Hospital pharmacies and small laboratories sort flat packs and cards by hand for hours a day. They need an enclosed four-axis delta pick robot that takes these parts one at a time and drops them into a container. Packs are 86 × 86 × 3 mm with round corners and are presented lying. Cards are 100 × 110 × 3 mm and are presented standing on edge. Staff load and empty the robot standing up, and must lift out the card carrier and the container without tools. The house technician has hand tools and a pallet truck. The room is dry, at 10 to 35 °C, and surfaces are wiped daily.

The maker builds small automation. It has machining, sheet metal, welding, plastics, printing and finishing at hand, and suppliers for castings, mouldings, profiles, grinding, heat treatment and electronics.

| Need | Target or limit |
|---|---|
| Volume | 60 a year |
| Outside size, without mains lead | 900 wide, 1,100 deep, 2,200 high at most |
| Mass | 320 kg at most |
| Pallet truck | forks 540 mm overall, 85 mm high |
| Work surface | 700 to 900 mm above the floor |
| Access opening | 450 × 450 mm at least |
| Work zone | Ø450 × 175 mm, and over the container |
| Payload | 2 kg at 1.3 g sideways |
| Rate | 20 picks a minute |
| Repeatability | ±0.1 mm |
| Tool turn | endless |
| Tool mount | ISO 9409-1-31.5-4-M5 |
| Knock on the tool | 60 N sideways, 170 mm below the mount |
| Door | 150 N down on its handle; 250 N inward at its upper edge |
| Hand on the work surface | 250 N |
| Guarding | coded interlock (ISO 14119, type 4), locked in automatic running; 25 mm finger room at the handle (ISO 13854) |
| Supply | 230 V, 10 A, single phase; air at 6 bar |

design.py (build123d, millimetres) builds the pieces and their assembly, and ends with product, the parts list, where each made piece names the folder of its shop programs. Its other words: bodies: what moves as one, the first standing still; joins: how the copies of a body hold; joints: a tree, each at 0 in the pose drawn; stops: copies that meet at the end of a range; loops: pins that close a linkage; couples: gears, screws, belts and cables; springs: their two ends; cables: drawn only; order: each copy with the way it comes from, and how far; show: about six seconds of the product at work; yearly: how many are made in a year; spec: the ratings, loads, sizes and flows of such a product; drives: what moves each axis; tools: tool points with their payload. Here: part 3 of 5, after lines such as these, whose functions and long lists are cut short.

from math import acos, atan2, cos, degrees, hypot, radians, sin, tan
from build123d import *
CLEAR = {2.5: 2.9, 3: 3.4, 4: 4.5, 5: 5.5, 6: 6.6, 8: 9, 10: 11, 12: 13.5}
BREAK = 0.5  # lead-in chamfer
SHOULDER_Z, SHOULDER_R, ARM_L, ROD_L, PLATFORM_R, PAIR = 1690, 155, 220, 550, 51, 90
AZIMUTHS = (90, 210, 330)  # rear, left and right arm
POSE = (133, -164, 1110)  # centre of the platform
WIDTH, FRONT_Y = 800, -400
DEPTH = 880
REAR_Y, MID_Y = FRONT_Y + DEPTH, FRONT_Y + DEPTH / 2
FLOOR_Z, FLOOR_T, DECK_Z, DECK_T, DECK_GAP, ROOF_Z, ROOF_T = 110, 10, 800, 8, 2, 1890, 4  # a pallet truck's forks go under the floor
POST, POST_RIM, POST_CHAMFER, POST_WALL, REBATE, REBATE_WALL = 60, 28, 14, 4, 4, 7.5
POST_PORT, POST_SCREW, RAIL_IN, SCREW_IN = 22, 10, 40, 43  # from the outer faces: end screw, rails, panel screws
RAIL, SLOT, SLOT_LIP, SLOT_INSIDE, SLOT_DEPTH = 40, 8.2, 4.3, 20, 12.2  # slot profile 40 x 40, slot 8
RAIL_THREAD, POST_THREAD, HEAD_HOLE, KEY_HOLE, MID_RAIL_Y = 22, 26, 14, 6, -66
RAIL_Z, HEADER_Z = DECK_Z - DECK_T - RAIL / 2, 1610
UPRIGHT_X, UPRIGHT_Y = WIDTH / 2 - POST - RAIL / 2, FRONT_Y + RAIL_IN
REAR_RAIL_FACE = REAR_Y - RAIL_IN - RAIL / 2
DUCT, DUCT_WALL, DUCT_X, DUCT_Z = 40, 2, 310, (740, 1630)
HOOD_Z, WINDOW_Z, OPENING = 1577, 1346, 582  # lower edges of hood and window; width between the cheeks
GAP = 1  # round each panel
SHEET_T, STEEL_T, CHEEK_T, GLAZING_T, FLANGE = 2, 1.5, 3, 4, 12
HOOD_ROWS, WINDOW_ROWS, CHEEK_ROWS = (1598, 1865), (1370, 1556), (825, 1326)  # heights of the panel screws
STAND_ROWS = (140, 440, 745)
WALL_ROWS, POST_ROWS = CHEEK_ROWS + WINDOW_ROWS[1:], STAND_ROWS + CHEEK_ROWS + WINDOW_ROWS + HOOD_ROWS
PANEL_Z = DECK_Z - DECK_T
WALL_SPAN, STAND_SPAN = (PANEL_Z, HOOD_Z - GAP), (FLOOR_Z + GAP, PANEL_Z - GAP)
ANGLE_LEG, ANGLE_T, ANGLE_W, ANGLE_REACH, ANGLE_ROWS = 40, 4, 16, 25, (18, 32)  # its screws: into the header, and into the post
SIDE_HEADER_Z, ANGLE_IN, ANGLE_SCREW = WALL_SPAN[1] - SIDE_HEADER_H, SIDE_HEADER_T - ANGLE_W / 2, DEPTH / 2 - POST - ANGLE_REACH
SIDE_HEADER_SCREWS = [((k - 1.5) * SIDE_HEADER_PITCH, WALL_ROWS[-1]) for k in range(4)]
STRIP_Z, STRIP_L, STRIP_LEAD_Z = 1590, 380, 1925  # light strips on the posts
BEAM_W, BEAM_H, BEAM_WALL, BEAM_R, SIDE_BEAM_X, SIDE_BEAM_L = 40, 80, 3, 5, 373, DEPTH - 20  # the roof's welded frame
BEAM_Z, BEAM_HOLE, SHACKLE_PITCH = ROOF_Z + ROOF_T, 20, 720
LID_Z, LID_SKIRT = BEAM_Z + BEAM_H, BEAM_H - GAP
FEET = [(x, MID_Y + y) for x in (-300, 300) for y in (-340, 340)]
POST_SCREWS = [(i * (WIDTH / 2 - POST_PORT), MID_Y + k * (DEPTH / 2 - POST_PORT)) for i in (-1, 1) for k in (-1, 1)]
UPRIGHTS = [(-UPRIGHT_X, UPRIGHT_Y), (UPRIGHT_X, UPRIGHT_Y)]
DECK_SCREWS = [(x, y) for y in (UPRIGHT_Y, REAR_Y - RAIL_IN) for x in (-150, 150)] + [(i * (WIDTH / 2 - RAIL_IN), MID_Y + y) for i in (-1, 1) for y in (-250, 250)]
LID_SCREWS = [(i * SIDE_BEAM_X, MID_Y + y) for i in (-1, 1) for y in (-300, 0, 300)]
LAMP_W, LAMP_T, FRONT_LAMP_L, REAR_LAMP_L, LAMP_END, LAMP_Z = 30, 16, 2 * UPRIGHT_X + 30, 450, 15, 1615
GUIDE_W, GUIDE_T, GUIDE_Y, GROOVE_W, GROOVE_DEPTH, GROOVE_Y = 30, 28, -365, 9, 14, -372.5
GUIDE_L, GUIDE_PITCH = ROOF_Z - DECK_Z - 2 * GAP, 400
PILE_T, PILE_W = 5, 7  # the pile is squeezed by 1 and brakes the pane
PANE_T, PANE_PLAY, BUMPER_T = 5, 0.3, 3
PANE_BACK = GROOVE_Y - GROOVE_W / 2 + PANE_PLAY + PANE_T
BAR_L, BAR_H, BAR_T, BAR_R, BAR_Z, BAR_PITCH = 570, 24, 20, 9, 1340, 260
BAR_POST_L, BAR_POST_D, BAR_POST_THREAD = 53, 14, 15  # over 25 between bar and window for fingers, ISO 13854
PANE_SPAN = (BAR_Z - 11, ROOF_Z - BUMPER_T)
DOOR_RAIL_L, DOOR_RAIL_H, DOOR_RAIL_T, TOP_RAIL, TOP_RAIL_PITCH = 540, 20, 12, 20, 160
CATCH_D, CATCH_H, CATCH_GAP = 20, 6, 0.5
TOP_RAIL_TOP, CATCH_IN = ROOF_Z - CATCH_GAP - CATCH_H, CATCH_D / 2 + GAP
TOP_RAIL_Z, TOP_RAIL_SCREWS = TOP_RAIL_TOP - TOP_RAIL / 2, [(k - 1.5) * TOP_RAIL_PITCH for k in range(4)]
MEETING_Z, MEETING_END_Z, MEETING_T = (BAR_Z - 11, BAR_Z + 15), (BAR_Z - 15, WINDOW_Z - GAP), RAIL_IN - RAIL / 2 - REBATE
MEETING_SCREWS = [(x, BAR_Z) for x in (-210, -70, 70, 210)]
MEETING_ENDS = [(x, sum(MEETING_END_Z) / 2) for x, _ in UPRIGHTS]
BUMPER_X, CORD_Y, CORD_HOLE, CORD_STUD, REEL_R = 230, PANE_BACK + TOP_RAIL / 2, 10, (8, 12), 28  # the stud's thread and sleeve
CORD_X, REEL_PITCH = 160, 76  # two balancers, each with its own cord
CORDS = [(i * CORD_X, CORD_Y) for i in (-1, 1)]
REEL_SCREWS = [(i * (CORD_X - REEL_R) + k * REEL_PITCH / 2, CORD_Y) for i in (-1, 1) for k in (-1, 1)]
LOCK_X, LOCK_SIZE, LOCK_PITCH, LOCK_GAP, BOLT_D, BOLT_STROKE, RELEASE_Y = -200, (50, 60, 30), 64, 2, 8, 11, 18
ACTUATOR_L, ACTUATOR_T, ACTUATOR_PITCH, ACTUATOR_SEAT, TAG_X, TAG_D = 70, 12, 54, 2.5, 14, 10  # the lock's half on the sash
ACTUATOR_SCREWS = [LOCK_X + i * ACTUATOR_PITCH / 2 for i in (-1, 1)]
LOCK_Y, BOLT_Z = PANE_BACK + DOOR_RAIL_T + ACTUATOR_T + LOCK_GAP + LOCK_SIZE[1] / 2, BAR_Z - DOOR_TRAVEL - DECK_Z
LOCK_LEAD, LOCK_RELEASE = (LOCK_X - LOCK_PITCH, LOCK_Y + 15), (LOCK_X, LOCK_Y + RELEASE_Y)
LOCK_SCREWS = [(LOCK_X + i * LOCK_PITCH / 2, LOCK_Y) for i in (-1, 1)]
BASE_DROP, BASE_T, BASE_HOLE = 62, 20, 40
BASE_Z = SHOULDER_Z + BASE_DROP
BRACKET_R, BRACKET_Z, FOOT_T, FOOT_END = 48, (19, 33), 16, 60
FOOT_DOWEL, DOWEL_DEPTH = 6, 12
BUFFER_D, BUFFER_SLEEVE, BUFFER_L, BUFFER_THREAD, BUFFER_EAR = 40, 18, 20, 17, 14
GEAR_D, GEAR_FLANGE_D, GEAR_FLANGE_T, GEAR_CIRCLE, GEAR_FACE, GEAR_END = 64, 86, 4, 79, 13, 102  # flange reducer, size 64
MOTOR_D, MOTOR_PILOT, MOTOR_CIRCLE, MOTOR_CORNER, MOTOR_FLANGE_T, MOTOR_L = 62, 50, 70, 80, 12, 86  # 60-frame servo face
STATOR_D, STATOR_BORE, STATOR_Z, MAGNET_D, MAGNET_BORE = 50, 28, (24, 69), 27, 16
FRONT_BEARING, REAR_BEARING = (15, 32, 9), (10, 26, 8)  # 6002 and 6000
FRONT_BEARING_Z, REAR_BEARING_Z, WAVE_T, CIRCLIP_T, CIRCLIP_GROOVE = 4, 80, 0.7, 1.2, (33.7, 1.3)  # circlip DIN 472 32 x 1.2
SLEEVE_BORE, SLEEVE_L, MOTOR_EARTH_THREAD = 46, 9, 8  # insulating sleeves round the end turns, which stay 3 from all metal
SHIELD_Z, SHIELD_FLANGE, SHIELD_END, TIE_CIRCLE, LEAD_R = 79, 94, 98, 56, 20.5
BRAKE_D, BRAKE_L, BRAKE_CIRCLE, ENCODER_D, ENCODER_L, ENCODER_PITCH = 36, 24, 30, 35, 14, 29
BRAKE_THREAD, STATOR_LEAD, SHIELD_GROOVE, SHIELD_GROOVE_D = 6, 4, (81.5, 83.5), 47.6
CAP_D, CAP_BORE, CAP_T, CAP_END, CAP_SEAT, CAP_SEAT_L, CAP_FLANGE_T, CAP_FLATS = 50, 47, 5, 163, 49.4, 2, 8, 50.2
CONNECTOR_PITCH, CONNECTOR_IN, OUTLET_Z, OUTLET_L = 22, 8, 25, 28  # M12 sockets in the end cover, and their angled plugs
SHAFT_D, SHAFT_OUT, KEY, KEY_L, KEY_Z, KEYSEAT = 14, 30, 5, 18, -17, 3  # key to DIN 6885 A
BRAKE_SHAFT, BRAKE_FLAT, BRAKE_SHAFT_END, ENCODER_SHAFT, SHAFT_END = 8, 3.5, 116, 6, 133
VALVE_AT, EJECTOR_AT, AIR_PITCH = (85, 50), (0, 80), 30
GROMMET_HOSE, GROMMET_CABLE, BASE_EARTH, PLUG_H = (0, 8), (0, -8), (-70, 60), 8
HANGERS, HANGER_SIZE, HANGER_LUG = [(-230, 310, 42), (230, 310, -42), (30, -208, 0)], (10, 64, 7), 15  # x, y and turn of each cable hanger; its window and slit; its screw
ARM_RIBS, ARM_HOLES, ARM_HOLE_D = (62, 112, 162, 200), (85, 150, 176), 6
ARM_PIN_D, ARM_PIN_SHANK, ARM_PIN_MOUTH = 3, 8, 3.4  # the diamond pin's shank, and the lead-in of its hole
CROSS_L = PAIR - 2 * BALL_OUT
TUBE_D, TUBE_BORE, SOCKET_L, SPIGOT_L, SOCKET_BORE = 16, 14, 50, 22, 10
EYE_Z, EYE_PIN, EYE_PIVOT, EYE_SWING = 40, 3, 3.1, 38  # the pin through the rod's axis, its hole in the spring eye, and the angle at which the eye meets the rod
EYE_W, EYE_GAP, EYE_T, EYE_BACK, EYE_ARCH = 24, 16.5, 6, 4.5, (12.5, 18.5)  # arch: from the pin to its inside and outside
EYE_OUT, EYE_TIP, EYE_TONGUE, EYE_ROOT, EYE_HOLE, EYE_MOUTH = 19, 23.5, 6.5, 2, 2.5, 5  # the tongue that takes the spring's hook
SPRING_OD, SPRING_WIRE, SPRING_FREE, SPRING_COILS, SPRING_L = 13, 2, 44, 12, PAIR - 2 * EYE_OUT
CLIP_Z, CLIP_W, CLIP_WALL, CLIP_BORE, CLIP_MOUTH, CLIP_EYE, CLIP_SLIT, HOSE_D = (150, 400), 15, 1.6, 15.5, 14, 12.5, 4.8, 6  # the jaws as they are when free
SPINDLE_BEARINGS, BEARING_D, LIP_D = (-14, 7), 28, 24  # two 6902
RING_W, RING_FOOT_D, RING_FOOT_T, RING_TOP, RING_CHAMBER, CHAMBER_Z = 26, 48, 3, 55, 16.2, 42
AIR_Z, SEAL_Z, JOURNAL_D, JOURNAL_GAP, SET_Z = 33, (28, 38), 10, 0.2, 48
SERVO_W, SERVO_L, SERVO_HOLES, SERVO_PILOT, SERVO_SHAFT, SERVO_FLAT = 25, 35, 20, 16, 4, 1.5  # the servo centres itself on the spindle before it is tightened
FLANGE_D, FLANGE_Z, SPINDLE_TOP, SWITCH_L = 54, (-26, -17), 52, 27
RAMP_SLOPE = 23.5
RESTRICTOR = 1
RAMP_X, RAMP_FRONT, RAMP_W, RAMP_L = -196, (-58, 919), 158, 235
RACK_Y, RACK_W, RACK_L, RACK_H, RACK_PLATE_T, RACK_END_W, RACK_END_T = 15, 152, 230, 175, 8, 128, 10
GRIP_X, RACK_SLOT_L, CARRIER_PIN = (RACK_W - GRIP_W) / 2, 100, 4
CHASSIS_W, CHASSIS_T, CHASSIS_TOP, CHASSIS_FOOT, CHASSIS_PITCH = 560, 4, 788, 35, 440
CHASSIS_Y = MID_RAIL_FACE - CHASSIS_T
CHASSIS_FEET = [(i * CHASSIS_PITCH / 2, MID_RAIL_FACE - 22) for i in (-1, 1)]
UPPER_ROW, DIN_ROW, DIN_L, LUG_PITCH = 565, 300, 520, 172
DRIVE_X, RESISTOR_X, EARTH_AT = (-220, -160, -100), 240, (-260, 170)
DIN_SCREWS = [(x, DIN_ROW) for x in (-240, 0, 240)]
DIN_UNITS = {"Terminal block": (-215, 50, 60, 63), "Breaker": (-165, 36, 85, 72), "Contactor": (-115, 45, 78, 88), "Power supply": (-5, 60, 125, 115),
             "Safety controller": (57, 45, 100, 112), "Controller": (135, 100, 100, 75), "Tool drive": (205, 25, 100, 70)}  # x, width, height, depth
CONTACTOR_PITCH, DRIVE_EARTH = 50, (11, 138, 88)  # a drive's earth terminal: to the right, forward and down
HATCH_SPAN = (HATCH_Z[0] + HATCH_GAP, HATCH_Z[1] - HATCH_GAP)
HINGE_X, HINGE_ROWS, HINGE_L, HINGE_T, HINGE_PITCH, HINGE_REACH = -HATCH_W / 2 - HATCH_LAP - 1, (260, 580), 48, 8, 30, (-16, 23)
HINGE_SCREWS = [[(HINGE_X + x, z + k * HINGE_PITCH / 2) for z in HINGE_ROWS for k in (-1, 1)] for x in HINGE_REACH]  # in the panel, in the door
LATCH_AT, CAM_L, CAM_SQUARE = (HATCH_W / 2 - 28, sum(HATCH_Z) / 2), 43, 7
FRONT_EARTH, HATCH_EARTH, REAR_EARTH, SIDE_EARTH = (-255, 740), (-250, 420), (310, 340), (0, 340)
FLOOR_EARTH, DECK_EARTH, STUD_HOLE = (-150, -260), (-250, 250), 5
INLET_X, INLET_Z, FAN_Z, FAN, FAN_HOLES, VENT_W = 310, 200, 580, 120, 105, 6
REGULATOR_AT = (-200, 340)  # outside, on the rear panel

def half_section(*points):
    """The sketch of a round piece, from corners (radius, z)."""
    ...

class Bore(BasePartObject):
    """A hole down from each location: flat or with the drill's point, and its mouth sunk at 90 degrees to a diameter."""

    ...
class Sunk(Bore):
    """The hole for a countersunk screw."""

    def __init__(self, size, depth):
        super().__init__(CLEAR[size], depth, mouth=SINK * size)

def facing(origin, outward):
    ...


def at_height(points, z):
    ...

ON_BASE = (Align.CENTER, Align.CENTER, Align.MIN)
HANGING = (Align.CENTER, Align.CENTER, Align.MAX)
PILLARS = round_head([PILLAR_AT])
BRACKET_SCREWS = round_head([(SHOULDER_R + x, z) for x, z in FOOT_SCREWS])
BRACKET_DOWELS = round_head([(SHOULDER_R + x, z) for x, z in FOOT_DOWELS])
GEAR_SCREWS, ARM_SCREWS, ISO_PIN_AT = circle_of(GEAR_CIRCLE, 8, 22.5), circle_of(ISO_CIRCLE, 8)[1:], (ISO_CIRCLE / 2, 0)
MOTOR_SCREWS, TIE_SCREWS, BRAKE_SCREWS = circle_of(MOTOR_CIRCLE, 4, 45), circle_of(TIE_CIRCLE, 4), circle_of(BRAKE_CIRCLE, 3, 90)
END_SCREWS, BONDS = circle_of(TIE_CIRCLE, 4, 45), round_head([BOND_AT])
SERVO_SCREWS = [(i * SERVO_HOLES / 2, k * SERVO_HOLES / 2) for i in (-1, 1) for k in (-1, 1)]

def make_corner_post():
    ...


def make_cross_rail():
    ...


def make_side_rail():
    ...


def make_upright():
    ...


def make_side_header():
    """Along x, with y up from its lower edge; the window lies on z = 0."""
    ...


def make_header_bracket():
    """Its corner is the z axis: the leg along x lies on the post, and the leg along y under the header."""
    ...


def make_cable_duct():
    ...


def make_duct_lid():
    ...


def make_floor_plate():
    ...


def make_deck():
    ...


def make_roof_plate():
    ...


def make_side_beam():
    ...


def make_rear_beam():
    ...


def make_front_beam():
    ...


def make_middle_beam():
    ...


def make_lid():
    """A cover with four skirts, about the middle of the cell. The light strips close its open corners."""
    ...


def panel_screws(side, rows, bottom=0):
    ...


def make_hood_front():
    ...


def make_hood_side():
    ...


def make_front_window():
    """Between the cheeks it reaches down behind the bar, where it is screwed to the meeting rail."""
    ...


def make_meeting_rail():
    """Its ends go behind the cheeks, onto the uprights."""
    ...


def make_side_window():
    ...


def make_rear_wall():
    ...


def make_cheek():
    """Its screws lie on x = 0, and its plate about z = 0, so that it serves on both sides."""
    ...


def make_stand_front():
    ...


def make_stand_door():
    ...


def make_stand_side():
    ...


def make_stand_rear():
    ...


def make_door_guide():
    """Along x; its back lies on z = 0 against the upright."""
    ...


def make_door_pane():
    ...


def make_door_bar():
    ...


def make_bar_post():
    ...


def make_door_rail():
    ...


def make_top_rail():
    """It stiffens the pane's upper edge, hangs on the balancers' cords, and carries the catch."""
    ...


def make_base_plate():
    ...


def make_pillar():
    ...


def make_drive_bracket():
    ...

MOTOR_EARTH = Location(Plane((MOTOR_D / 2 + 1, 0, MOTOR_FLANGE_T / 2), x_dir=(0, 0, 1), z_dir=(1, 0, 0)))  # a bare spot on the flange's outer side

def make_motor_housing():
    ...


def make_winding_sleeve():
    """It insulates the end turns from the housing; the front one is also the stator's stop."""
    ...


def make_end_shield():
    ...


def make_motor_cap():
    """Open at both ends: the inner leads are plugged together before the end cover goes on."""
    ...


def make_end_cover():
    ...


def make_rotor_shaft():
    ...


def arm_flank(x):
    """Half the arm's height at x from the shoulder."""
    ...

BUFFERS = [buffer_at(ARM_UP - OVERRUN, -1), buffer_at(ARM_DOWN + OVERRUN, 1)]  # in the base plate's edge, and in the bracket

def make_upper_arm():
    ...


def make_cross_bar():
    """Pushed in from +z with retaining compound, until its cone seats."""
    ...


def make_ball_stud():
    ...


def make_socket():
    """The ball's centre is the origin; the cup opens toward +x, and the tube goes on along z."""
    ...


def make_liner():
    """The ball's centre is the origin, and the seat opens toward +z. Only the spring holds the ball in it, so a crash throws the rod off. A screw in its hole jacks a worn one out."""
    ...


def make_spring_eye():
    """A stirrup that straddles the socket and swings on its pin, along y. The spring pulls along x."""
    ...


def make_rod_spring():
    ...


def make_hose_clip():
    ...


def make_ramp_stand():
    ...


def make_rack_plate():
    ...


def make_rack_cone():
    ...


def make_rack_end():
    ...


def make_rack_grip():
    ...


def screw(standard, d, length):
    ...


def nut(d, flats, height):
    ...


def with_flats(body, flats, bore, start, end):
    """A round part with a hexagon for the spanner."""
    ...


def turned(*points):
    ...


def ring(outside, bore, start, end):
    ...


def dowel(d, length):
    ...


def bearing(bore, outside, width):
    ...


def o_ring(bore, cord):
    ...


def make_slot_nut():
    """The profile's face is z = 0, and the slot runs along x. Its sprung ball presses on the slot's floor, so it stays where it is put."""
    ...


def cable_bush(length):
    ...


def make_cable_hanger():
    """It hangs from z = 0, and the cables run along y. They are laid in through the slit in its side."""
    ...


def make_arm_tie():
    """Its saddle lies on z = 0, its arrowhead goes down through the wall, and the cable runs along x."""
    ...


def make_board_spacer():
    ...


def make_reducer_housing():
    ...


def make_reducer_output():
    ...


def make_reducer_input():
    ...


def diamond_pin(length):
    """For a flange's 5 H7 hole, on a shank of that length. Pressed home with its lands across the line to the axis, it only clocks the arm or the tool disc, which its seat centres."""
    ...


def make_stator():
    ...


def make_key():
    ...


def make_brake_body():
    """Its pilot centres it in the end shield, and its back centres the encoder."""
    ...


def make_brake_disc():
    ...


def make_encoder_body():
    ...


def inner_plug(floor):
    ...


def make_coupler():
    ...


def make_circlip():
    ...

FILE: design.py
def make_motor_socket():
    """M12 x 1.5 into the end cover, and M12 x 1 for the plug."""
    return with_flats(turned((0, -CONNECTOR_IN + 3), (4, -CONNECTOR_IN + 3), (4, -CONNECTOR_IN), (6, -CONNECTOR_IN, BREAK), (6, 14, BREAK), (0, 14)), 15, 10, 0, 4)


def make_motor_plug():
    """The cable leaves toward -x."""
    with BuildPart() as plug:
        revolve(half_section((6, 5), (7.5, 5, BREAK), (7.5, 17), (6.5, 17), (6.5, OUTLET_Z + 7, 2), (0, OUTLET_Z + 7), (0, 14), (6, 14)), Axis.Z)
        with Locations(facing((0, 0, OUTLET_Z), (-1, 0, 0))):
            Cylinder(5, OUTLET_L, align=ON_BASE)
    return plug.part


# ================================================================ bought: on the platform
def cup_nipple(thread, length, flats, bore):
    """Its thread points to -z, and its mouth is the restrictor."""
    stem = flats / 2 - 2
    body = turned((bore / 2, -length), (thread / 2, -length, BREAK), (thread / 2, 0), (stem, 0), (stem, 9), (stem + 1.5, 9), (stem + 1.5, 11, 1),
                  (RESTRICTOR / 2, 11), (RESTRICTOR / 2, 9), (bore / 2, 9))
    return with_flats(body, flats, bore + 1, 0, 5)


def suction_cup(d, length, flats):
    """A flat cup on its nipple."""
    lip, stem = d / 2, flats / 2 - 2
    return turned((stem, 5), (stem + 4, 5), (stem + 4, 10), (0.8 * lip, length - 6), (lip, length), (lip - 1, length), (0.6 * lip, length - 5), (stem + 1.5, 11), (stem + 1.5, 9), (stem, 9))

def make_tool_servo():
    with BuildPart() as servo:
        with BuildSketch() as outline:
            Rectangle(SERVO_W, SERVO_W)
            chamfer(outline.vertices(), 1)
        extrude(amount=SERVO_L)
        Cylinder(SERVO_PILOT / 2, 1.5, align=HANGING)
        with Locations((0, SERVO_W / 2, SERVO_L - 8)):  # keyed socket
            Box(12, 8, 7)
        with Locations(*at_height(SERVO_SCREWS, SERVO_L)):
            Bore(CLEAR[2.5], SERVO_L)
        revolve(half_section((0, -1.5), (SERVO_SHAFT / 2 + 0.05, -1.5), (SERVO_SHAFT / 2 + 0.05, 3), (7.05, 3), (7.05, 12), (0, 12)), Axis.Z, mode=Mode.SUBTRACT)
    return servo.part


def make_tool_servo_shaft():
    with BuildPart() as shaft:
        revolve(half_section((0, -12), (SERVO_SHAFT / 2, -12, 0.3), (SERVO_SHAFT / 2, 3.1), (7, 3.1), (7, 11.9), (0, 11.9)), Axis.Z)
        with Locations((0, SERVO_FLAT, -3)):
            Box(SERVO_SHAFT, 1, 9, align=(Align.CENTER, Align.MIN, Align.MAX), mode=Mode.SUBTRACT)
    return shaft.part


def make_elbow_fitting():
    """Its M5 nipple points to -z, its hose port to +y."""
    with BuildPart() as fitting:
        Cylinder(2.5, 3.5, align=HANGING)
        with BuildSketch():
            RegularPolygon(4, 6, major_radius=False)
        extrude(amount=3)
        Cylinder(3.5, 9, align=ON_BASE)
        with Locations(facing((0, -4, 9), (0, 1, 0))):
            Cylinder(5, 26, align=ON_BASE)
        with Locations(facing((0, 22, 9), (0, 1, 0))):
            Bore(HOSE_D, 13, below=[(1.5, -13), (1.5, -23.5)])
        with Locations((0, 0, 9)):
            Bore(2.5, 12.5)
    return fitting.part


def make_vacuum_switch():
    """A banjo body: it stands still while its hollow screw is turned in."""
    with BuildPart() as switch:
        Cylinder(4, 3, align=ON_BASE)
        with Locations((0, 2, 3)):
            Box(12, 16, SWITCH_L - 3, align=ON_BASE)
        with Locations((0, 0, SWITCH_L)):
            Bore(5.1, SWITCH_L)
        with Locations(facing((0, 10, 21), (0, 1, 0))):  # socket
            Bore(6, 5)
    return switch.part


def make_switch_screw():
    with BuildPart() as hollow:
        add(screw("ISO7380", 5, SWITCH_L + 3.5))
        with Locations(facing((0, 0, -SWITCH_L - 3.5), (0, 0, -1))):
            Bore(2, 15)
        with Locations(facing((0, 2.5, 10 - SWITCH_L), (0, 1, 0))):
            Bore(1.5, 5)
    return hollow.part


# ================================================================ bought: lamps, door gear, switchgear
def lamp(length):
    with BuildPart() as bar:
        Box(length, LAMP_W, LAMP_T, align=ON_BASE)
        fillet(bar.edges().filter_by(Axis.X).group_by(Axis.Z)[-1], 8)
        with Locations((0, 0, LAMP_T)):
            with GridLocations(length - 2 * LAMP_END, 0, 2, 1):
                Bore(CLEAR[5], LAMP_T)
    return bar.part


def make_light_strip():
    with BuildPart() as strip:
        Box(15, STRIP_L, 6, align=(Align.CENTER, Align.MIN, Align.MIN))
        fillet(strip.edges().filter_by(Axis.Y).group_by(Axis.Z)[-1], 5)
    return strip.part


def lugged(size, pitch, screw_size, lug=3):
    """A case on z = 0 with a lug and a screw hole at each end of x."""
    with BuildPart() as unit:
        Box(*size, align=ON_BASE)
        fillet(unit.edges().filter_by(Axis.Z), 2)
        Box(pitch + 2.5 * screw_size, size[1] - 4, lug, align=ON_BASE)
        with Locations((0, 0, lug)):
            with GridLocations(pitch, 0, 2, 1):
                Bore(CLEAR[screw_size], lug)
    return unit.part


LOCK_FACE = facing((0, -LOCK_SIZE[1] / 2, BOLT_Z), (0, -1, 0))


def make_door_lock():
    """Its bolt shoots toward -y into the actuator, whose tag it reads. The key of its manual release goes on from below, inside the stand."""
    with BuildPart() as lock:
        add(lugged(LOCK_SIZE, LOCK_PITCH, 5))
        with Locations(LOCK_FACE):
            Bore(BOLT_D + 0.1, 30 - BOLT_STROKE, below=[(6.05, BOLT_STROKE - 30), (6.05, -38)])
        with Locations((0, RELEASE_Y)):
            Cylinder(4, DECK_T, align=HANGING)
        with BuildSketch(Plane.XY.offset(-DECK_T)):
            with Locations((0, RELEASE_Y)):
                RegularPolygon(4, 3)
        extrude(amount=-8)
    return lock.part


def make_lock_bolt():
    """Drawn back, with its tip on z = 0."""
    return turned((0, -38), (6, -38), (6, -30), (BOLT_D / 2, -30), (BOLT_D / 2, 0, 1), (0, 0))


def make_lock_actuator():
    """Its back lies on z = 0. The bolt goes into its middle, and the coded tag is potted in beside that (ISO 14119, type 4)."""
    with BuildPart() as actuator:
        with BuildSketch():
            RectangleRounded(ACTUATOR_L, DOOR_RAIL_H, 3)
        extrude(amount=ACTUATOR_T)
        with Locations((0, 0, ACTUATOR_T)):
            Bore(CLEAR[BOLT_D], ACTUATOR_T, mouth=CLEAR[BOLT_D] + 2)
            with Locations((TAG_X, 0)):
                Bore(TAG_D, BREAK)
            with GridLocations(ACTUATOR_PITCH, 0, 2, 1):
                Bore(CLEAR[8], ACTUATOR_SEAT, below=[(CLEAR[4] / 2, -ACTUATOR_SEAT), (CLEAR[4] / 2, -ACTUATOR_T)])
    return actuator.part


def make_sash_catch():
    with BuildPart() as magnet:
        Cylinder(CATCH_D / 2, CATCH_H, align=ON_BASE)
        with Locations((0, 0, CATCH_H)):
            Sunk(4, CATCH_H)
    return magnet.part


def make_pile_strip():
    with BuildPart() as pile:
        Box(GUIDE_L, PILE_W, PILE_T, align=ON_BASE)
    return pile.part


def make_balancer():
    with BuildPart() as reel:
        add(lugged((2 * REEL_R, 20, REEL_R + 4), REEL_PITCH, 5))
        with Locations(facing((0, 0, REEL_R + 4), (0, 1, 0))):
            Cylinder(REEL_R - 1, 18)
        with Locations(facing((-REEL_R, 0, 0), (0, 0, -1))):  # the cord's way down
            Bore(CORD_HOLE, REEL_R)
    return reel.part


def make_cord_stud():
    thread, sleeve = CORD_STUD
    return with_flats(turned((0, -thread), (2.5, -thread, BREAK), (2.5, 2), (2, 2), (2, sleeve), (0, sleeve)), 7, 3, 0, 4)


def hinge_leaf(on_door):
    """The pin lies along y, and the leaves' outer faces on z = 0; they are tapped from behind."""
    thickness, knuckle = (HINGE_T, HINGE_L / 2 - 0.4) if on_door else (HINGE_T + STEEL_T, HINGE_L)
    reach = HINGE_REACH[on_door]
    with BuildPart() as leaf:
        Box(abs(reach) + 8, HINGE_L, HINGE_T, align=(Align.MIN if on_door else Align.MAX, Align.CENTER, Align.MAX))
        if not on_door:
            with Locations((-HINGE_T, 0, 0)):
                Box(abs(reach), HINGE_L, thickness, align=(Align.MAX, Align.CENTER, Align.MAX))
        Cylinder(HINGE_T + 0.3, HINGE_L, rotation=(90, 0, 0), mode=Mode.SUBTRACT)
        Cylinder(HINGE_T - 2, knuckle, rotation=(90, 0, 0))
        Box(HINGE_T + 2, knuckle, HINGE_T - 2, align=(Align.MIN if on_door else Align.MAX, Align.CENTER, Align.MAX))
        if on_door:
            Cylinder(2.55, HINGE_L, rotation=(90, 0, 0), mode=Mode.SUBTRACT)
        else:
            Cylinder(HINGE_T + 2.3, HINGE_L / 2, rotation=(90, 0, 0), mode=Mode.SUBTRACT)
            Cylinder(2.5, HINGE_L, rotation=(90, 0, 0))
        with Locations(*[facing((reach, k * HINGE_PITCH / 2, -thickness), (0, 0, -1)) for k in (-1, 1)]):
            Bore(5, HINGE_T - 0.8)
    return leaf.part


def make_latch_body():
    """A quarter-turn lock for a 22.5 hole; the door's face is z = 0. A slot in its back ends the cam's turn."""
    with BuildPart() as body:
        revolve(half_section((5.05, -18), (10, -18), (10, -14), (11, -14), (11, 0), (14, 0), (14, 4, 1.5), (7.05, 4), (7.05, 0), (5.05, 0)), Axis.Z)
        with BuildSketch(Plane.XY.offset(-18)):
            Polygon((-2, 2), (-2, -12), (12, -12), (12, 2), align=None)
        extrude(amount=3, mode=Mode.SUBTRACT)
    return body.part


def make_latch_insert():
    with BuildPart() as insert:
        revolve(half_section((0, -18.1), (5, -18.1), (5, 0.1), (7, 0.1), (7, 4), (0, 4)), Axis.Z)
        with Locations((0, 0, -18.1)):
            Box(9, 4, 2.8, align=(Align.MIN, Align.CENTER, Align.MIN))
            Box(CAM_SQUARE, CAM_SQUARE, 2.8, align=HANGING)
        with Locations(facing((0, 0, -20.9), (0, 0, -1))):
            Bore(5, 10)
        with Locations((0, 0, 4)):  # keyway
            Box(8, 2, 3, align=HANGING, mode=Mode.SUBTRACT)
    return insert.part


def make_latch_cam():
    """Shut, it points along x, and its cranked end lies behind the panel."""
    behind = -2 * STEEL_T - 0.1
    with BuildPart() as cam:
        with BuildSketch(Plane.XZ):
            Polygon((-8, -21.1), (21, -21.1), (21, behind - 3), (CAM_L, behind - 3), (CAM_L, behind), (18, behind), (18, -18.1), (-8, -18.1), align=None)
        extrude(amount=8, both=True)
        Box(CAM_SQUARE + 0.1, CAM_SQUARE + 0.1, 22, align=HANGING, mode=Mode.SUBTRACT)
    return cam.part


def make_servo_drive():
    with BuildPart() as drive:
        add(lugged((160, 45, 150), LUG_PITCH, 4))
        with Locations((0, 22.5, 60)):  # heat sink
            with Locations(*[(0, 0, z) for z in range(-45, 46, 15)]):
                Box(160, 20, 9, mode=Mode.SUBTRACT)
        with Locations((-50, -8, 150), (0, -8, 150), (50, -8, 150)):  # mains, motor and encoder sockets
            Box(36, 12, 10, align=ON_BASE)
        with Locations((-DRIVE_EARTH[2], -DRIVE_EARTH[0], DRIVE_EARTH[1])):
            Box(10, 10, 12, align=(Align.MIN, Align.CENTER, Align.CENTER))
    return drive.part


def make_regulator():
    with BuildPart() as regulator:
        add(lugged((44, 44, 50), LUG_PITCH, 4))
        with Locations(facing((0, 0, 28), (1, 0, 0))):
            Cylinder(18, 130)
        with Locations((0, 0, 50)):  # gauge
            Cylinder(20, 14, align=ON_BASE)
    return regulator.part


def air_unit(height):
    with BuildPart() as unit:
        Box(AIR_PITCH + 14, 18, height, align=ON_BASE)
        with Locations(facing((0, 0, 12), (0, 1, 0))):  # push-in ports
            Cylinder(6, 44)
        with Locations((0, 0, height)):
            Cylinder(7, 26, align=ON_BASE)
            with GridLocations(AIR_PITCH, 0, 2, 1):
                Bore(CLEAR[4], height)
        with Locations(facing((0, 22, 12), (0, 1, 0))):
            Bore(HOSE_D, 44)
    return unit.part


def make_din_rail():  # TS35, EN 60715
    side = [(13.5, 0), (13.5, 6.5), (17.5, 6.5), (17.5, 7.5), (12.5, 7.5), (12.5, 1)]
    with BuildPart() as rail:
        with BuildSketch(Plane.YZ):
            Polygon(*side, *[(-y, z) for y, z in reversed(side)], align=None)
        extrude(amount=DIN_L / 2, both=True)
        with Locations(*[(x, 0, 1) for x, _ in DIN_SCREWS]):
            Bore(CLEAR[4], 1)
    return rail.part


def din_unit(name):
    _, width, height, depth = DIN_UNITS[name]
    with BuildPart() as unit:
        with Locations((0, 0, 3)):
            Box(width, height, depth - 15, align=ON_BASE)
            Box(width, 45, depth, align=ON_BASE)
        Box(width, 34, 7.5, align=ON_BASE, mode=Mode.SUBTRACT)  # claws, 0.5 behind the rail's lips
        with Locations((0, 0, 6.5)):
            Box(width, 35, 1, align=ON_BASE, mode=Mode.SUBTRACT)
    return unit.part


def control(head, height):
    """A button or switch for a 22.5 hole; the panel's face is z = 0."""
    return turned((0, -45), (10, -45), (10, -14), (11, -14), (11, 0), (15, 0), (15, 6), (10, 6), (10, height / 2 + 3), (head / 2, height / 2 + 3), (head / 2, height + 3, 2), (0, height + 3))


def panel_socket():
    """A socket for a 22.5 hole."""
    return turned((0, -45), (10, -45), (10, -14), (11, -14), (11, 0), (15, 0), (15, 4), (11, 4), (11, 12, 1), (8, 12), (8, 0), (0, 0))


def make_fan():
    with BuildPart() as fan:
        with BuildSketch():
            RectangleRounded(FAN, FAN, 6)
            Circle(FAN / 2 - 3, mode=Mode.SUBTRACT)
            Circle(21)
            with PolarLocations(39, 7):
                Rectangle(40, 3)
            with GridLocations(FAN_HOLES, FAN_HOLES, 2, 2):
                Circle(2, mode=Mode.SUBTRACT)
        extrude(amount=-25)
    return fan.part


# ================================================================ places
def outward(azimuth):
    return Vector(cos(radians(azimuth)), sin(radians(azimuth)), 0)


def sideways(azimuth):
    return outward(azimuth + 90)


def lug(azimuth):
    return Location(Plane(outward(azimuth) * PLATFORM_R, x_dir=outward(azimuth), z_dir=sideways(azimuth)))


def shoulder(azimuth):
    return Location(Plane(outward(azimuth) * SHOULDER_R + (0, 0, SHOULDER_Z), x_dir=outward(azimuth), z_dir=sideways(azimuth)))


def arm_angle(azimuth, centre):
    """Degrees below level at which an arm puts the platform's centre there."""
    reach = Vector(centre) + outward(azimuth) * PLATFORM_R - shoulder(azimuth).position
    out, down = reach.dot(outward(azimuth)), -reach.Z
    return degrees(atan2(down, out) - acos((reach.length ** 2 + ARM_L ** 2 - ROD_L ** 2) / (2 * ARM_L * hypot(out, down))))


def point(place, *at):
    return [round(c, 4) for c in (place * Pos(*at)).position]


def way(place, *along):
    return [round(c, 6) for c in (place * Pos(*along)).position - place.position]


def pivot(place, *at):
    """A point of the linkage: not rounded, so that its loops close exactly."""
    return (place * Pos(*at)).position


def rod(elbow, wrist, side):
    """z runs from the elbow's ball to the platform's, and x toward the other rod of the pair."""
    top, foot = (pivot(place, 0, 0, side * PAIR / 2) for place in (elbow, wrist))
    along, inward = (foot - top).normalized(), elbow.z_axis.direction * -side
    return Location(Plane(top, x_dir=inward - along * inward.dot(along), z_dir=along))


def eye_toward(socket, other):
    """On a socket's pin, with x toward the pin of the pair's other rod."""
    pin = pivot(socket, 0, 0, EYE_Z)
    across = pivot(other, 0, 0, EYE_Z) - pin
    return Location(Plane(pin, x_dir=across, z_dir=across.cross(socket.y_axis.direction)))


def spring_between(a, b):
    return facing((a + b) / 2, b - a) * Pos(0, 0, -SPRING_L / 2)


def upright_face(origin, normal):
    """x level, y up, z along the normal."""
    return Location(Plane(origin, x_dir=Vector(0, 0, 1).cross(Vector(normal)), z_dir=normal))


FLIP, TO_X = Rot(180, 0, 0), Rot(0, 90, 0)
SHOULDERS = [shoulder(a) for a in AZIMUTHS]
ANGLES = [arm_angle(a, POSE) for a in AZIMUTHS]
ARMS = [place * Rot(0, 0, angle) for place, angle in zip(SHOULDERS, ANGLES)]
MOTORS = [place * Pos(0, 0, GEAR_END) for place in SHOULDERS]
PLATFORM = Pos(*POSE)
ELBOWS, WRISTS = [place * Pos(ARM_L, 0, 0) for place in ARMS], [PLATFORM * lug(a) for a in AZIMUTHS]
RODS = [rod(elbow, wrist, side) for elbow, wrist in zip(ELBOWS, WRISTS) for side in (-1, 1)]
SOCKETS = [place * end for place in RODS for end in (Pos(), Pos(0, 0, ROD_L) * FLIP)]
STUDS = [place * side * Pos(0, 0, CROSS_L / 2) for place in ELBOWS + WRISTS for side in (FLIP, Pos())]
SOCKET_PAIRS = [(SOCKETS[4 * leg + end], SOCKETS[4 * leg + 2 + end]) for leg in range(3) for end in (0, 1)]
EYES = [(eye_toward(a, b), eye_toward(b, a)) for a, b in SOCKET_PAIRS]
HOOKS = [[Vector(point(place, EYE_OUT, 0, 0)) for place in pair] for pair in EYES]
SPRINGS = [spring_between(*pair) for pair in HOOKS]
CLIPS = [RODS[0] * Pos(0, 0, z) * Rot(0, 0, 180) for z in CLIP_Z] + [RODS[3] * Pos(0, 0, z) for z in CLIP_Z]
TIES = [ARMS[1] * Pos(x, arm_flank(x - 4.5), 0) * Rot(-90, 0, 0) for x in ARM_HOLES[:2]]

CORNERS = [Pos(x * WIDTH / 2, y, 0) * Rot(0, 0, turn) for x, y, turn in ((-1, FRONT_Y, 0), (1, FRONT_Y, 90), (1, REAR_Y, 180), (-1, REAR_Y, 270))]
FRONT, REAR = upright_face((0, FRONT_Y + REBATE, 0), (0, -1, 0)), upright_face((0, REAR_Y - REBATE, 0), (0, 1, 0))
SIDES = [upright_face((i * (WIDTH / 2 - REBATE), MID_Y, 0), (i, 0, 0)) for i in (-1, 1)]
CROSS_RAILS = [Pos(0, y, z) * TO_X for y, z in ((UPRIGHT_Y, RAIL_Z), (REAR_Y - RAIL_IN, RAIL_Z), (REAR_Y - RAIL_IN, HEADER_Z))]
SIDE_RAILS = [Pos(i * (WIDTH / 2 - RAIL_IN), MID_Y, RAIL_Z) * Rot(90, 0, 0) for i in (-1, 1)]
MID_RAIL = Pos(0, MID_RAIL_Y, RAIL_Z) * TO_X
HEADER_BRACKETS = [wall * Pos(0, SIDE_HEADER_Z, -ANGLE_IN) * Rot(0, turn, 0) * Pos(POST - DEPTH / 2, 0, 0) * Rot(0, 0, -90) for wall in SIDES for turn in (0, 180)]
BEAMS = [Pos(0, y, BEAM_Z) for _, y in PILLARS]
RAIL_SCREWS = [place * end * Pos(0, 0, side / 2 - POST + POST_WALL) for rails, side in ((CROSS_RAILS, WIDTH), (SIDE_RAILS, DEPTH)) for place in rails for end in (Pos(), FLIP)]
GUIDES = [Location(Plane((i * (UPRIGHT_X - RAIL / 2), GUIDE_Y, (DECK_Z + ROOF_Z) / 2), x_dir=(0, 0, i), z_dir=(-i, 0, 0))) for i in (-1, 1)]
DOOR = upright_face((0, PANE_BACK, 0), (0, -1, 0))
CHASSIS = upright_face((0, CHASSIS_Y, 0), (0, -1, 0))
RAIL_FACE = upright_face((0, REAR_RAIL_FACE, 0), (0, -1, 0))
ACTUATOR, CATCH = DOOR * Pos(LOCK_X, BAR_Z, -DOOR_RAIL_T) * FLIP, Pos(0, PANE_BACK + CATCH_IN, TOP_RAIL_TOP)
LOCK, HATCH = Pos(LOCK_X, LOCK_Y, DECK_Z), FRONT * Pos(0, 0, STEEL_T)
HINGES, LATCH = [HATCH * Pos(HINGE_X, z, STEEL_T + HINGE_T) for z in HINGE_ROWS], HATCH * Pos(*LATCH_AT, STEEL_T)
REGULATOR = REAR * Pos(*REGULATOR_AT, STEEL_T)
FRONT_LAMP, REAR_LAMP = upright_face((0, UPRIGHT_Y + RAIL / 2, LAMP_Z), (0, 1, 0)), Pos(0, REAR_Y - RAIL_IN, HEADER_Z - RAIL / 2) * FLIP
STRIPS = [place * upright_face((POST_CHAMFER / 2, POST_CHAMFER / 2, STRIP_Z), Vector(-1, -1, 0).normalized()) for place in CORNERS]
RAMP = Pos(RAMP_X, *RAMP_FRONT) * Rot(RAMP_SLOPE, 0, 0)
RACK = Pos(0, RACK_Y, DECK_Z)
BASE_TOP = BASE_Z + BASE_T
ELBOW_FITTING, VACUUM_SWITCH = (PLATFORM * upright_face((i * RING_W / 2, 0, AIR_Z), (i, 0, 0)) for i in (1, -1))
HANGER_PLACES = [Pos(x, y, ROOF_Z) * Rot(0, 0, turn) for x, y, turn in HANGERS]

# Each earth lug lies on bare metal, and its wire leaves along y: six on studs, with the sheet's thickness, and nine under screws.
STUD_EARTHS = [(CHASSIS * Pos(*EARTH_AT, 0), CHASSIS_T),
               *[(wall * Pos(*at, 0) * FLIP, STEEL_T) for wall, at in ((FRONT, FRONT_EARTH), (REAR, REAR_EARTH), (SIDES[0], SIDE_EARTH), (SIDES[1], SIDE_EARTH), (HATCH, HATCH_EARTH))]]
BASE_BONDS, MOTOR_BONDS = [Pos(x, y, BASE_TOP) * Rot(0, 0, a - 90) for (x, y), a in zip(BONDS, AZIMUTHS)], [place * MOTOR_EARTH for place in MOTORS]
SCREW_EARTHS = [Pos(*FLOOR_EARTH, FLOOR_Z), Pos(*DECK_EARTH, DECK_Z - DECK_T) * FLIP, Pos(*BASE_EARTH, BASE_TOP), *BASE_BONDS, *MOTOR_BONDS]
EARTHS = [place for place, _ in STUD_EARTHS] + SCREW_EARTHS

# Each slot nut lies on a profile's face, with x along the slot.
DECK_NUTS = [Pos(x, y, DECK_Z - DECK_T) * Rot(0, 0, 90 * (k > 3)) for k, (x, y) in enumerate(DECK_SCREWS)]
GUIDE_NUTS = [place * Pos(k * GUIDE_PITCH, UPRIGHT_Y - GUIDE_Y, 0) for place in GUIDES for k in (-1, 0, 1)]
DUCT_NUTS = [RAIL_FACE * Pos(i * DUCT_X, z, 0) for z in (RAIL_Z, HEADER_Z) for i in (-1, 1)]
CHASSIS_NUTS = [CHASSIS * Pos(x, RAIL_Z, -CHASSIS_T) for x, _ in CHASSIS_FEET]
LAMP_NUTS = [FRONT_LAMP * Pos(i * (FRONT_LAMP_L / 2 - LAMP_END), 0, 0) * Rot(0, 0, 90) for i in (-1, 1)] + [REAR_LAMP * Pos(i * (REAR_LAMP_L / 2 - LAMP_END), 0, 0) for i in (-1, 1)]
MEETING_NUTS = [FRONT * Pos(x, z, -MEETING_T) * Rot(0, 0, 90) for x, z in MEETING_ENDS]

# Each panel: its wall, that wall's width, its screw rows and its thickness.
PANELS = {"Stand front-1": (FRONT, WIDTH, STAND_ROWS, STEEL_T), "Stand rear-1": (REAR, WIDTH, STAND_ROWS, STEEL_T),
          "Stand side-1": (SIDES[0], DEPTH, STAND_ROWS, STEEL_T), "Stand side-2": (SIDES[1], DEPTH, STAND_ROWS, STEEL_T),
          "Rear wall-1": (REAR, WIDTH, WALL_ROWS, CHEEK_T), "Side window-1": (SIDES[0], DEPTH, WALL_ROWS, GLAZING_T), "Side window-2": (SIDES[1], DEPTH, WALL_ROWS, GLAZING_T),
          "Front window-1": (FRONT, WIDTH, WINDOW_ROWS, GLAZING_T), "Cheek-1": (FRONT, WIDTH, CHEEK_ROWS, CHEEK_T),
          "Hood front-1": (FRONT, WIDTH, HOOD_ROWS, SHEET_T), "Hood front-2": (REAR, WIDTH, HOOD_ROWS, SHEET_T),
          "Hood side-1": (SIDES[0], DEPTH, HOOD_ROWS, SHEET_T), "Hood side-2": (SIDES[1], DEPTH, HOOD_ROWS, SHEET_T)}
PANEL_SCREWS = [wall * Pos(x, z, t) for wall, side, rows, t in PANELS.values() for x, z in panel_screws(side, rows)]

SCREWS = {"Post screw": ("ISO4762", 10, 30), "Roof screw": ("ISO4762", 10, 30), "Rail screw": ("ISO4762", 8, 20), "Middle rail screw": ("ISO7380", 8, 20),
          "Upright screw": ("ISO10642", 8, 25), "Upright top screw": ("ISO4762", 8, 20), "Sash screw": ("ISO7380", 4, 16), "Meeting rail screw": ("ISO10642", 5, 25),
          "Hinge screw": ("ISO7380", 5, 8), "Cam screw": ("ISO7380", 5, 8), "Regulator screw": ("ISO4762", 4, 10), "End screw": ("ISO4762", 3, 12),
          "Deck screw": ("ISO10642", 5, 16), "Guide screw": ("ISO10642", 5, 35), "Duct screw": ("ISO4762", 5, 10), "Lamp screw": ("ISO7380", 5, 25),
          "Panel screw": ("ISO7380", 5, 12), "Lid screw": ("ISO7380", 5, 10), "Fixing screw": ("ISO4762", 5, 10), "Chassis screw": ("ISO4762", 5, 12), "Chassis foot screw": ("ISO4762", 6, 12),
          "Bar screw": ("ISO10642", 5, 30), "Reel screw": ("ISO4762", 5, 8), "Unit screw": ("ISO4762", 4, 8), "Fan screw": ("ISO7380", 4, 10), "Earth screw": ("ISO4762", 5, 8),
          "Hanger bolt": ("ISO4762", 12, 150), "Bracket screw": ("ISO4762", 8, 35), "Gear screw": ("ISO4762", 4, 14), "Arm screw": ("ISO4762", 5, 16), "Motor screw": ("ISO4762", 4, 20),
          "Tie screw": ("ISO4762", 3, 20), "Brake screw": ("ISO4762", 3, 25), "Encoder screw": ("ISO4762", 3, 20), "Board screw": ("ISO4762", 3, 6), "Air unit screw": ("ISO4762", 4, 30),
          "Cover screw": ("ISO4762", 3, 16), "Servo screw": ("ISO4762", 2.5, 40), "Set screw": ("ISO4026", 3, 4), "Tool screw": ("ISO10642", 5, 12),
          "Buffer screw": ("ISO4762", 10, 35), "Ramp screw": ("ISO10642", 3, 10), "Rack screw": ("ISO10642", 4, 16), "Header screw": ("ISO4762", 5, 12), "Catch screw": ("ISO10642", 4, 16),
          "Actuator screw": ("ISO7380", 4, 20)}  # the last has a pin in its socket, against tampering
HIGH_TENSILE = ("Bracket screw", "Gear screw", "Arm screw", "Motor screw", "Buffer screw", "Set screw")
AIR_UNIT_H = 23

if __name__ == "__main__":
    fastener = {name: screw(*size) for name, size in SCREWS.items()}
    post, cross_rail, side_rail, upright, duct, slot_nut = make_corner_post(), make_cross_rail(), make_side_rail(), make_upright(), make_cable_duct(), make_slot_nut()
    hood_front, hood_side, side_window, stand_side, cheek = make_hood_front(), make_hood_side(), make_side_window(), make_stand_side(), make_cheek()
    guide, pile, bar_post, strip = make_door_guide(), make_pile_strip(), make_bar_post(), make_light_strip()
    pillar, bracket, housing, shield, cap, shaft = make_pillar(), make_drive_bracket(), make_motor_housing(), make_end_shield(), make_motor_cap(), make_rotor_shaft()
    reducer, output, sun, stator, key = make_reducer_housing(), make_reducer_output(), make_reducer_input(), make_stator(), make_key()
    brake, brake_disc, encoder = make_brake_body(), make_brake_disc(), make_encoder_body()
    arm, cross_bar, stud, socket, liner, eye, spring, clip = make_upper_arm(), make_cross_bar(), make_ball_stud(), make_socket(), make_liner(), make_spring_eye(), make_rod_spring(), make_hose_clip()
    stand, rack_plate, rack_end, grip, cone = make_ramp_stand(), make_rack_plate(), make_rack_end(), make_rack_grip(), make_rack_cone()
    front_bearing, rear_bearing, spindle_bearing = bearing(*FRONT_BEARING), bearing(*REAR_BEARING), bearing(15, BEARING_D, 7)
    foot = with_flats(turned((0, 0), (32, 0), (32, 6), (14, 20), (8, 20), (8, FLOOR_Z + 15, 1), (0, FLOOR_Z + 15)), 17, 12, 20, 30)
    bumper = turned((0, -BUMPER_T), (4.2, -BUMPER_T), (5, 0), (0, 0))
    buffer, buffer_sleeve = ring(BUFFER_D, BUFFER_SLEEVE, 1 - BUFFER_L, -1), ring(BUFFER_SLEEVE, 10.4, -BUFFER_L, 0)
    magnets, shaft_seal, wave_spring = ring(MAGNET_D, MAGNET_BORE, *STATOR_Z), ring(FRONT_BEARING[1], 15, -3, 2), ring(25.5, 21, 0, WAVE_T)
    encoder_disc = turned((ENCODER_SHAFT / 2, 1), (5, 1), (5, 8), (11, 8), (11, 10), (ENCODER_SHAFT / 2, 10))
    carbon_tube, shield_ring, cap_ring, air_seal = ring(TUBE_D, TUBE_BORE, SOCKET_L, ROD_L - SOCKET_L), o_ring(47.5, 1.5), o_ring(CAP_BORE, 1.5), o_ring(10, 1.5)
    motor_socket, motor_plug, hanger, arm_tie, earth_stud = make_motor_socket(), make_motor_plug(), make_cable_hanger(), make_arm_tie(), turned((0, 0), (2.5, 0), (2.5, 12, 0.6), (0, 12))
    plug = turned((0, -5), (3, -5), (3, 0), (4.5, 0), (4.5, 9), (2.5, 13), (0, 13))
    big_nut, inlet_nut, control_nut, board_spacer = nut(16, 24, 14.8), nut(16, 19, 5), ring(29, 22, 0, 6), make_board_spacer()
    bracket_dowel, arm_pin, carrier_pin, servo_drive, contactor = dowel(FOOT_DOWEL, 24), diamond_pin(ARM_PIN_SHANK), dowel(CARRIER_PIN, 12), make_servo_drive(), din_unit("Contactor")
    eye_pin = dowel(EYE_PIN, EYE_W)
    small_nut, regulator_nut, lug_ring, across = nut(5, 8, 4.7), nut(4, 7, 3.2), ring(10, 5.3, 0, 1), Rot(0, 0, 90)
    side_beam, duct_lid, fixed_leaf, door_leaf, button = make_side_beam(), make_duct_lid(), hinge_leaf(False), hinge_leaf(True), control(22, 10)
    sleeve, circlip, end_cover, cover_ring, coupler = make_winding_sleeve(), make_circlip(), make_end_cover(), o_ring(44.5, 1.5), make_coupler()
    lead_plug, coupler_plug = inner_plug(0), inner_plug(2)

    balancer, cord_stud, side_header, header_bracket = make_balancer(), make_cord_stud(), make_side_header(), make_header_bracket()

    assembly = Compound(children=[
        Pos(0, 0, FLOOR_Z - FLOOR_T) * make_floor_plate(),  # Floor plate-1
        *[Pos(x, y, 0) * foot for x, y in FEET],  # Foot
        *[Pos(x, y, FLOOR_Z - FLOOR_T) * FLIP * big_nut for x, y in FEET],  # Foot nut
        *[place * Pos(0, 0, FLOOR_Z) * post for place in CORNERS],  # Corner post
        *[Pos(x, y, FLOOR_Z - FLOOR_T) * FLIP * fastener["Post screw"] for x, y in POST_SCREWS],  # Post screw
        *[place * cross_rail for place in [*CROSS_RAILS, MID_RAIL]],  # Cross rail
        *[place * side_rail for place in SIDE_RAILS],  # Side rail
        *[place * fastener["Rail screw"] for place in RAIL_SCREWS],  # Rail screw
        *[MID_RAIL * end * Pos(0, 0, WIDTH / 2 - POST + SLOT_LIP) * fastener["Middle rail screw"] for end in (FLIP, Pos())],  # Middle rail screw
        *[place * slot_nut for place in DECK_NUTS + GUIDE_NUTS + DUCT_NUTS + CHASSIS_NUTS + LAMP_NUTS + MEETING_NUTS],  # Slot nut
        Pos(0, 0, DECK_Z - DECK_T) * make_deck(),  # Deck-1
        *[place * Pos(0, 0, DECK_T) * fastener["Deck screw"] for place in DECK_NUTS],  # Deck screw
        *[Pos(x, y, (DECK_Z + ROOF_Z) / 2) * upright for x, y in UPRIGHTS],  # Upright
        *[Pos(x, y, DECK_Z - DECK_T) * FLIP * fastener["Upright screw"] for x, y in UPRIGHTS],  # Upright screw
        *[Pos(x, y, BEAM_Z) * fastener["Upright top screw"] for x, y in UPRIGHTS],  # Upright top screw
        *[Pos(i * DUCT_X, REAR_RAIL_FACE - DUCT / 2, DUCT_Z[0]) * duct for i in (-1, 1)],  # Cable duct
        *[place * Pos(0, 0, DUCT_WALL) * fastener["Duct screw"] for place in DUCT_NUTS],  # Duct screw
        *[Pos(i * DUCT_X, REAR_RAIL_FACE - DUCT / 2, DECK_Z + GAP) * duct_lid for i in (-1, 1)],  # Duct lid
        Pos(0, 0, ROOF_Z) * make_roof_plate(),  # Roof plate-1
        *[Pos(i * SIDE_BEAM_X, MID_Y, BEAM_Z) * Rot(0, 0, 90 * i) * side_beam for i in (-1, 1)],  # Side beam
        BEAMS[0] * make_rear_beam(),  # Rear beam-1
        BEAMS[1] * make_front_beam(),  # Front beam-1
        BEAMS[2] * make_middle_beam(),  # Middle beam-1
        *[Pos(x, y, BEAM_Z + BEAM_WALL) * fastener["Roof screw"] for x, y in POST_SCREWS],  # Roof screw
        Pos(0, MID_Y, LID_Z) * make_lid(),  # Lid-1
        *[Pos(x, y, LID_Z + SHEET_T) * fastener["Lid screw"] for x, y in LID_SCREWS],  # Lid screw

        *[wall * Pos(0, HOOD_Z, 0) * hood_front for wall in (FRONT, REAR)],  # Hood front
        *[wall * Pos(0, HOOD_Z, 0) * hood_side for wall in SIDES],  # Hood side
        FRONT * make_front_window(),  # Front window-1
        FRONT * make_meeting_rail(),  # Meeting rail-1
        *[FRONT * Pos(x, z, GLAZING_T) * fastener["Sash screw"] for x, z in MEETING_SCREWS],  # Sash screw
        *[place * Pos(0, 0, MEETING_T) * fastener["Meeting rail screw"] for place in MEETING_NUTS],  # Meeting rail screw
        *[wall * Pos(0, SIDE_HEADER_Z, 0) * side_header for wall in SIDES],  # Side header
        *[place * header_bracket for place in HEADER_BRACKETS],  # Header bracket
        *[place * facing((ANGLE_T, ANGLE_REACH, 0), (1, 0, 0)) * fastener["Header screw"] for place in HEADER_BRACKETS],  # Header screw
        *[place * facing((drop, ANGLE_T, 0), (0, 1, 0)) * fastener["Header screw"] for place in HEADER_BRACKETS for drop in ANGLE_ROWS],  # Header screw
        *[wall * Pos(0, PANEL_Z, 0) * side_window for wall in SIDES],  # Side window
        REAR * Pos(0, PANEL_Z, 0) * make_rear_wall(),  # Rear wall-1
        *[FRONT * Pos(i * (WIDTH / 2 - SCREW_IN), PANEL_Z, CHEEK_T / 2) * Rot(0, 90 - 90 * i, 0) * cheek for i in (-1, 1)],  # Cheek
        FRONT * Pos(0, STAND_SPAN[0], 0) * make_stand_front(),  # Stand front-1
        HATCH * Pos(0, HATCH_SPAN[0], 0) * make_stand_door(),  # Stand door-1
        *[place * fixed_leaf for place in HINGES],  # Fixed leaf
        *[place * door_leaf for place in HINGES],  # Door leaf
        *[sheet * Pos(x, z, 0) * FLIP * fastener["Hinge screw"] for sheet, points in zip((FRONT, HATCH), HINGE_SCREWS) for x, z in points],  # Hinge screw
        LATCH * make_latch_body(),  # Latch body-1
        LATCH * make_latch_insert(),  # Latch insert-1
        LATCH * make_latch_cam(),  # Latch cam-1
        LATCH * Pos(0, 0, -21.1) * FLIP * fastener["Cam screw"],  # Cam screw-1
        LATCH * Pos(0, 0, -STEEL_T) * FLIP * control_nut,  # Latch nut-1
        REAR * Pos(0, STAND_SPAN[0], 0) * make_stand_rear(),  # Stand rear-1
        *[wall * Pos(0, STAND_SPAN[0], 0) * stand_side for wall in SIDES],  # Stand side
        *[place * fastener["Panel screw"] for place in PANEL_SCREWS],  # Panel screw
        *[wall * Pos(x, z, GLAZING_T) * fastener["Panel screw"] for wall in SIDES for x, z in SIDE_HEADER_SCREWS],  # Panel screw
        *[place * strip for place in STRIPS],  # Light strip
        Pos(*LOCK_LEAD, DECK_Z) * cable_bush(DECK_T),  # Deck bush-1
        FRONT_LAMP * lamp(FRONT_LAMP_L),  # Front lamp-1
        REAR_LAMP * lamp(REAR_LAMP_L),  # Rear lamp-1
        *[place * Pos(0, 0, LAMP_T) * fastener["Lamp screw"] for place in LAMP_NUTS],  # Lamp screw

        *[place * guide for place in GUIDES],  # Door guide
        *[place * Pos(0, GROOVE_Y - GUIDE_Y + GROOVE_W / 2, GUIDE_T - GROOVE_DEPTH / 2) * Rot(90, 0, 0) * pile for place in GUIDES],  # Pile strip
        *[place * Pos(0, 0, GUIDE_T) * fastener["Guide screw"] for place in GUIDE_NUTS],  # Guide screw
        DOOR * Pos(0, PANE_SPAN[0], 0) * make_door_pane(),  # Door pane-1
        DOOR * Pos(0, BAR_Z, 0) * make_door_rail(),  # Door rail-1
        *[DOOR * Pos(k * BAR_PITCH, BAR_Z, PANE_T) * bar_post for k in (-1, 0, 1)],  # Bar post
        DOOR * Pos(0, BAR_Z, PANE_T + BAR_POST_L + BAR_T / 2) * make_door_bar(),  # Door bar-1
        *[DOOR * Pos(k * BAR_PITCH, BAR_Z, PANE_T + BAR_POST_L + BAR_T) * fastener["Bar screw"] for k in (-1, 0, 1)],  # Bar screw
        *[DOOR * Pos(k * BAR_PITCH, BAR_Z, -DOOR_RAIL_T) * FLIP * fastener["Bar screw"] for k in (-1, 0, 1)],  # Bar screw
        DOOR * Pos(0, TOP_RAIL_Z, 0) * make_top_rail(),  # Top rail-1
        *[DOOR * Pos(x, TOP_RAIL_Z, PANE_T) * fastener["Sash screw"] for x in TOP_RAIL_SCREWS],  # Sash screw
        *[Pos(x, y, TOP_RAIL_TOP) * cord_stud for x, y in CORDS],  # Cord stud
        CATCH * make_sash_catch(),  # Sash catch-1
        CATCH * Pos(0, 0, CATCH_H) * fastener["Catch screw"],  # Catch screw-1
        ACTUATOR * make_lock_actuator(),  # Lock actuator-1
        *[ACTUATOR * Pos(x - LOCK_X, 0, ACTUATOR_T - ACTUATOR_SEAT) * fastener["Actuator screw"] for x in ACTUATOR_SCREWS],  # Actuator screw
        LOCK * make_door_lock(),  # Door lock-1
        LOCK * LOCK_FACE * make_lock_bolt(),  # Lock bolt-1
        *[Pos(x, y, DECK_Z + 3) * fastener["Fixing screw"] for x, y in LOCK_SCREWS],  # Fixing screw
        *[Pos(x, y, BEAM_Z) * Rot(0, 0, turn) * Pos(REEL_R, 0, 0) * balancer for (x, y), turn in zip(CORDS, (0, 180))],  # Balancer
        *[Pos(x, y, BEAM_Z + 3) * fastener["Reel screw"] for x, y in REEL_SCREWS],  # Reel screw
        *[Pos(i * BUMPER_X, PANE_BACK - PANE_T / 2, z) * turn * bumper for z, turn in ((DECK_Z, FLIP), (ROOF_Z, Pos())) for i in (-1, 1)],  # Bumper

        Pos(0, 0, BASE_Z) * make_base_plate(),  # Base plate-1
        *[Pos(x, y, BASE_TOP) * pillar for x, y in PILLARS],  # Pillar
        *[Pos(x, y, BEAM_Z + BEAM_WALL) * fastener["Hanger bolt"] for x, y in PILLARS],  # Hanger bolt
        *[place * bracket for place in SHOULDERS],  # Drive bracket
        *[Pos(x, y, BASE_TOP) * fastener["Bracket screw"] for x, y in BRACKET_SCREWS],  # Bracket screw
        *[Pos(x, y, BASE_Z - 11) * bracket_dowel for x, y in BRACKET_DOWELS],  # Bracket dowel
        *[place * Pos(x, y, BRACKET_Z[0]) * buffer for place in SHOULDERS for x, y in BUFFERS],  # Buffer
        *[place * Pos(x, y, BRACKET_Z[0]) * buffer_sleeve for place in SHOULDERS for x, y in BUFFERS],  # Buffer sleeve
        *[place * Pos(x, y, BRACKET_Z[0] - BUFFER_L) * FLIP * fastener["Buffer screw"] for place in SHOULDERS for x, y in BUFFERS],  # Buffer screw
        *[place * reducer for place in SHOULDERS],  # Reducer housing
        *[place * output for place in ARMS],  # Reducer output
        *[place * sun for place in SHOULDERS],  # Reducer input
        *[place * Pos(x, y, BRACKET_Z[1] + GEAR_FLANGE_T) * fastener["Gear screw"] for place in SHOULDERS for x, y in GEAR_SCREWS],  # Gear screw
        *[place * housing for place in MOTORS],  # Motor housing
        *[place * Pos(x, y, MOTOR_FLANGE_T) * fastener["Motor screw"] for place in MOTORS for x, y in MOTOR_SCREWS],  # Motor screw
        *[place * stator for place in MOTORS],  # Stator
        *[place * Pos(0, 0, z) * sleeve for place in MOTORS for z in (STATOR_Z[0] - SLEEVE_L, STATOR_Z[1])],  # Winding sleeve
        *[place * magnets for place in MOTORS],  # Magnet rotor
        *[place * shaft for place in MOTORS],  # Rotor shaft
        *[place * Pos(SHAFT_D / 2 - KEYSEAT, 0, KEY_Z) * key for place in MOTORS],  # Key
        *[place * shaft_seal for place in MOTORS],  # Shaft seal
        *[place * Pos(0, 0, FRONT_BEARING_Z) * circlip for place in MOTORS],  # Circlip
        *[place * Pos(0, 0, FRONT_BEARING_Z) * front_bearing[0] for place in MOTORS],  # Front bearing inner
        *[place * Pos(0, 0, FRONT_BEARING_Z) * front_bearing[1] for place in MOTORS],  # Front bearing outer
        *[place * Pos(0, 0, REAR_BEARING_Z) * rear_bearing[0] for place in MOTORS],  # Rear bearing inner
        *[place * Pos(0, 0, REAR_BEARING_Z) * rear_bearing[1] for place in MOTORS],  # Rear bearing outer
        *[place * Pos(0, 0, REAR_BEARING_Z + REAR_BEARING[2]) * wave_spring for place in MOTORS],  # Wave spring
        *[place * shield for place in MOTORS],  # End shield
        *[place * Pos(0, 0, sum(SHIELD_GROOVE) / 2) * shield_ring for place in MOTORS],  # Shield O-ring
        *[place * Pos(0, 0, SHIELD_END) * brake for place in MOTORS],  # Brake body
        *[place * Pos(0, 0, SHIELD_END) * brake_disc for place in MOTORS],  # Brake disc
        *[place * Pos(x, y, SHIELD_END + BRAKE_L - 4) * fastener["Brake screw"] for place in MOTORS for x, y in BRAKE_SCREWS],  # Brake screw
        *[place * Pos(0, 0, SHIELD_END + BRAKE_L) * encoder for place in MOTORS],  # Encoder body
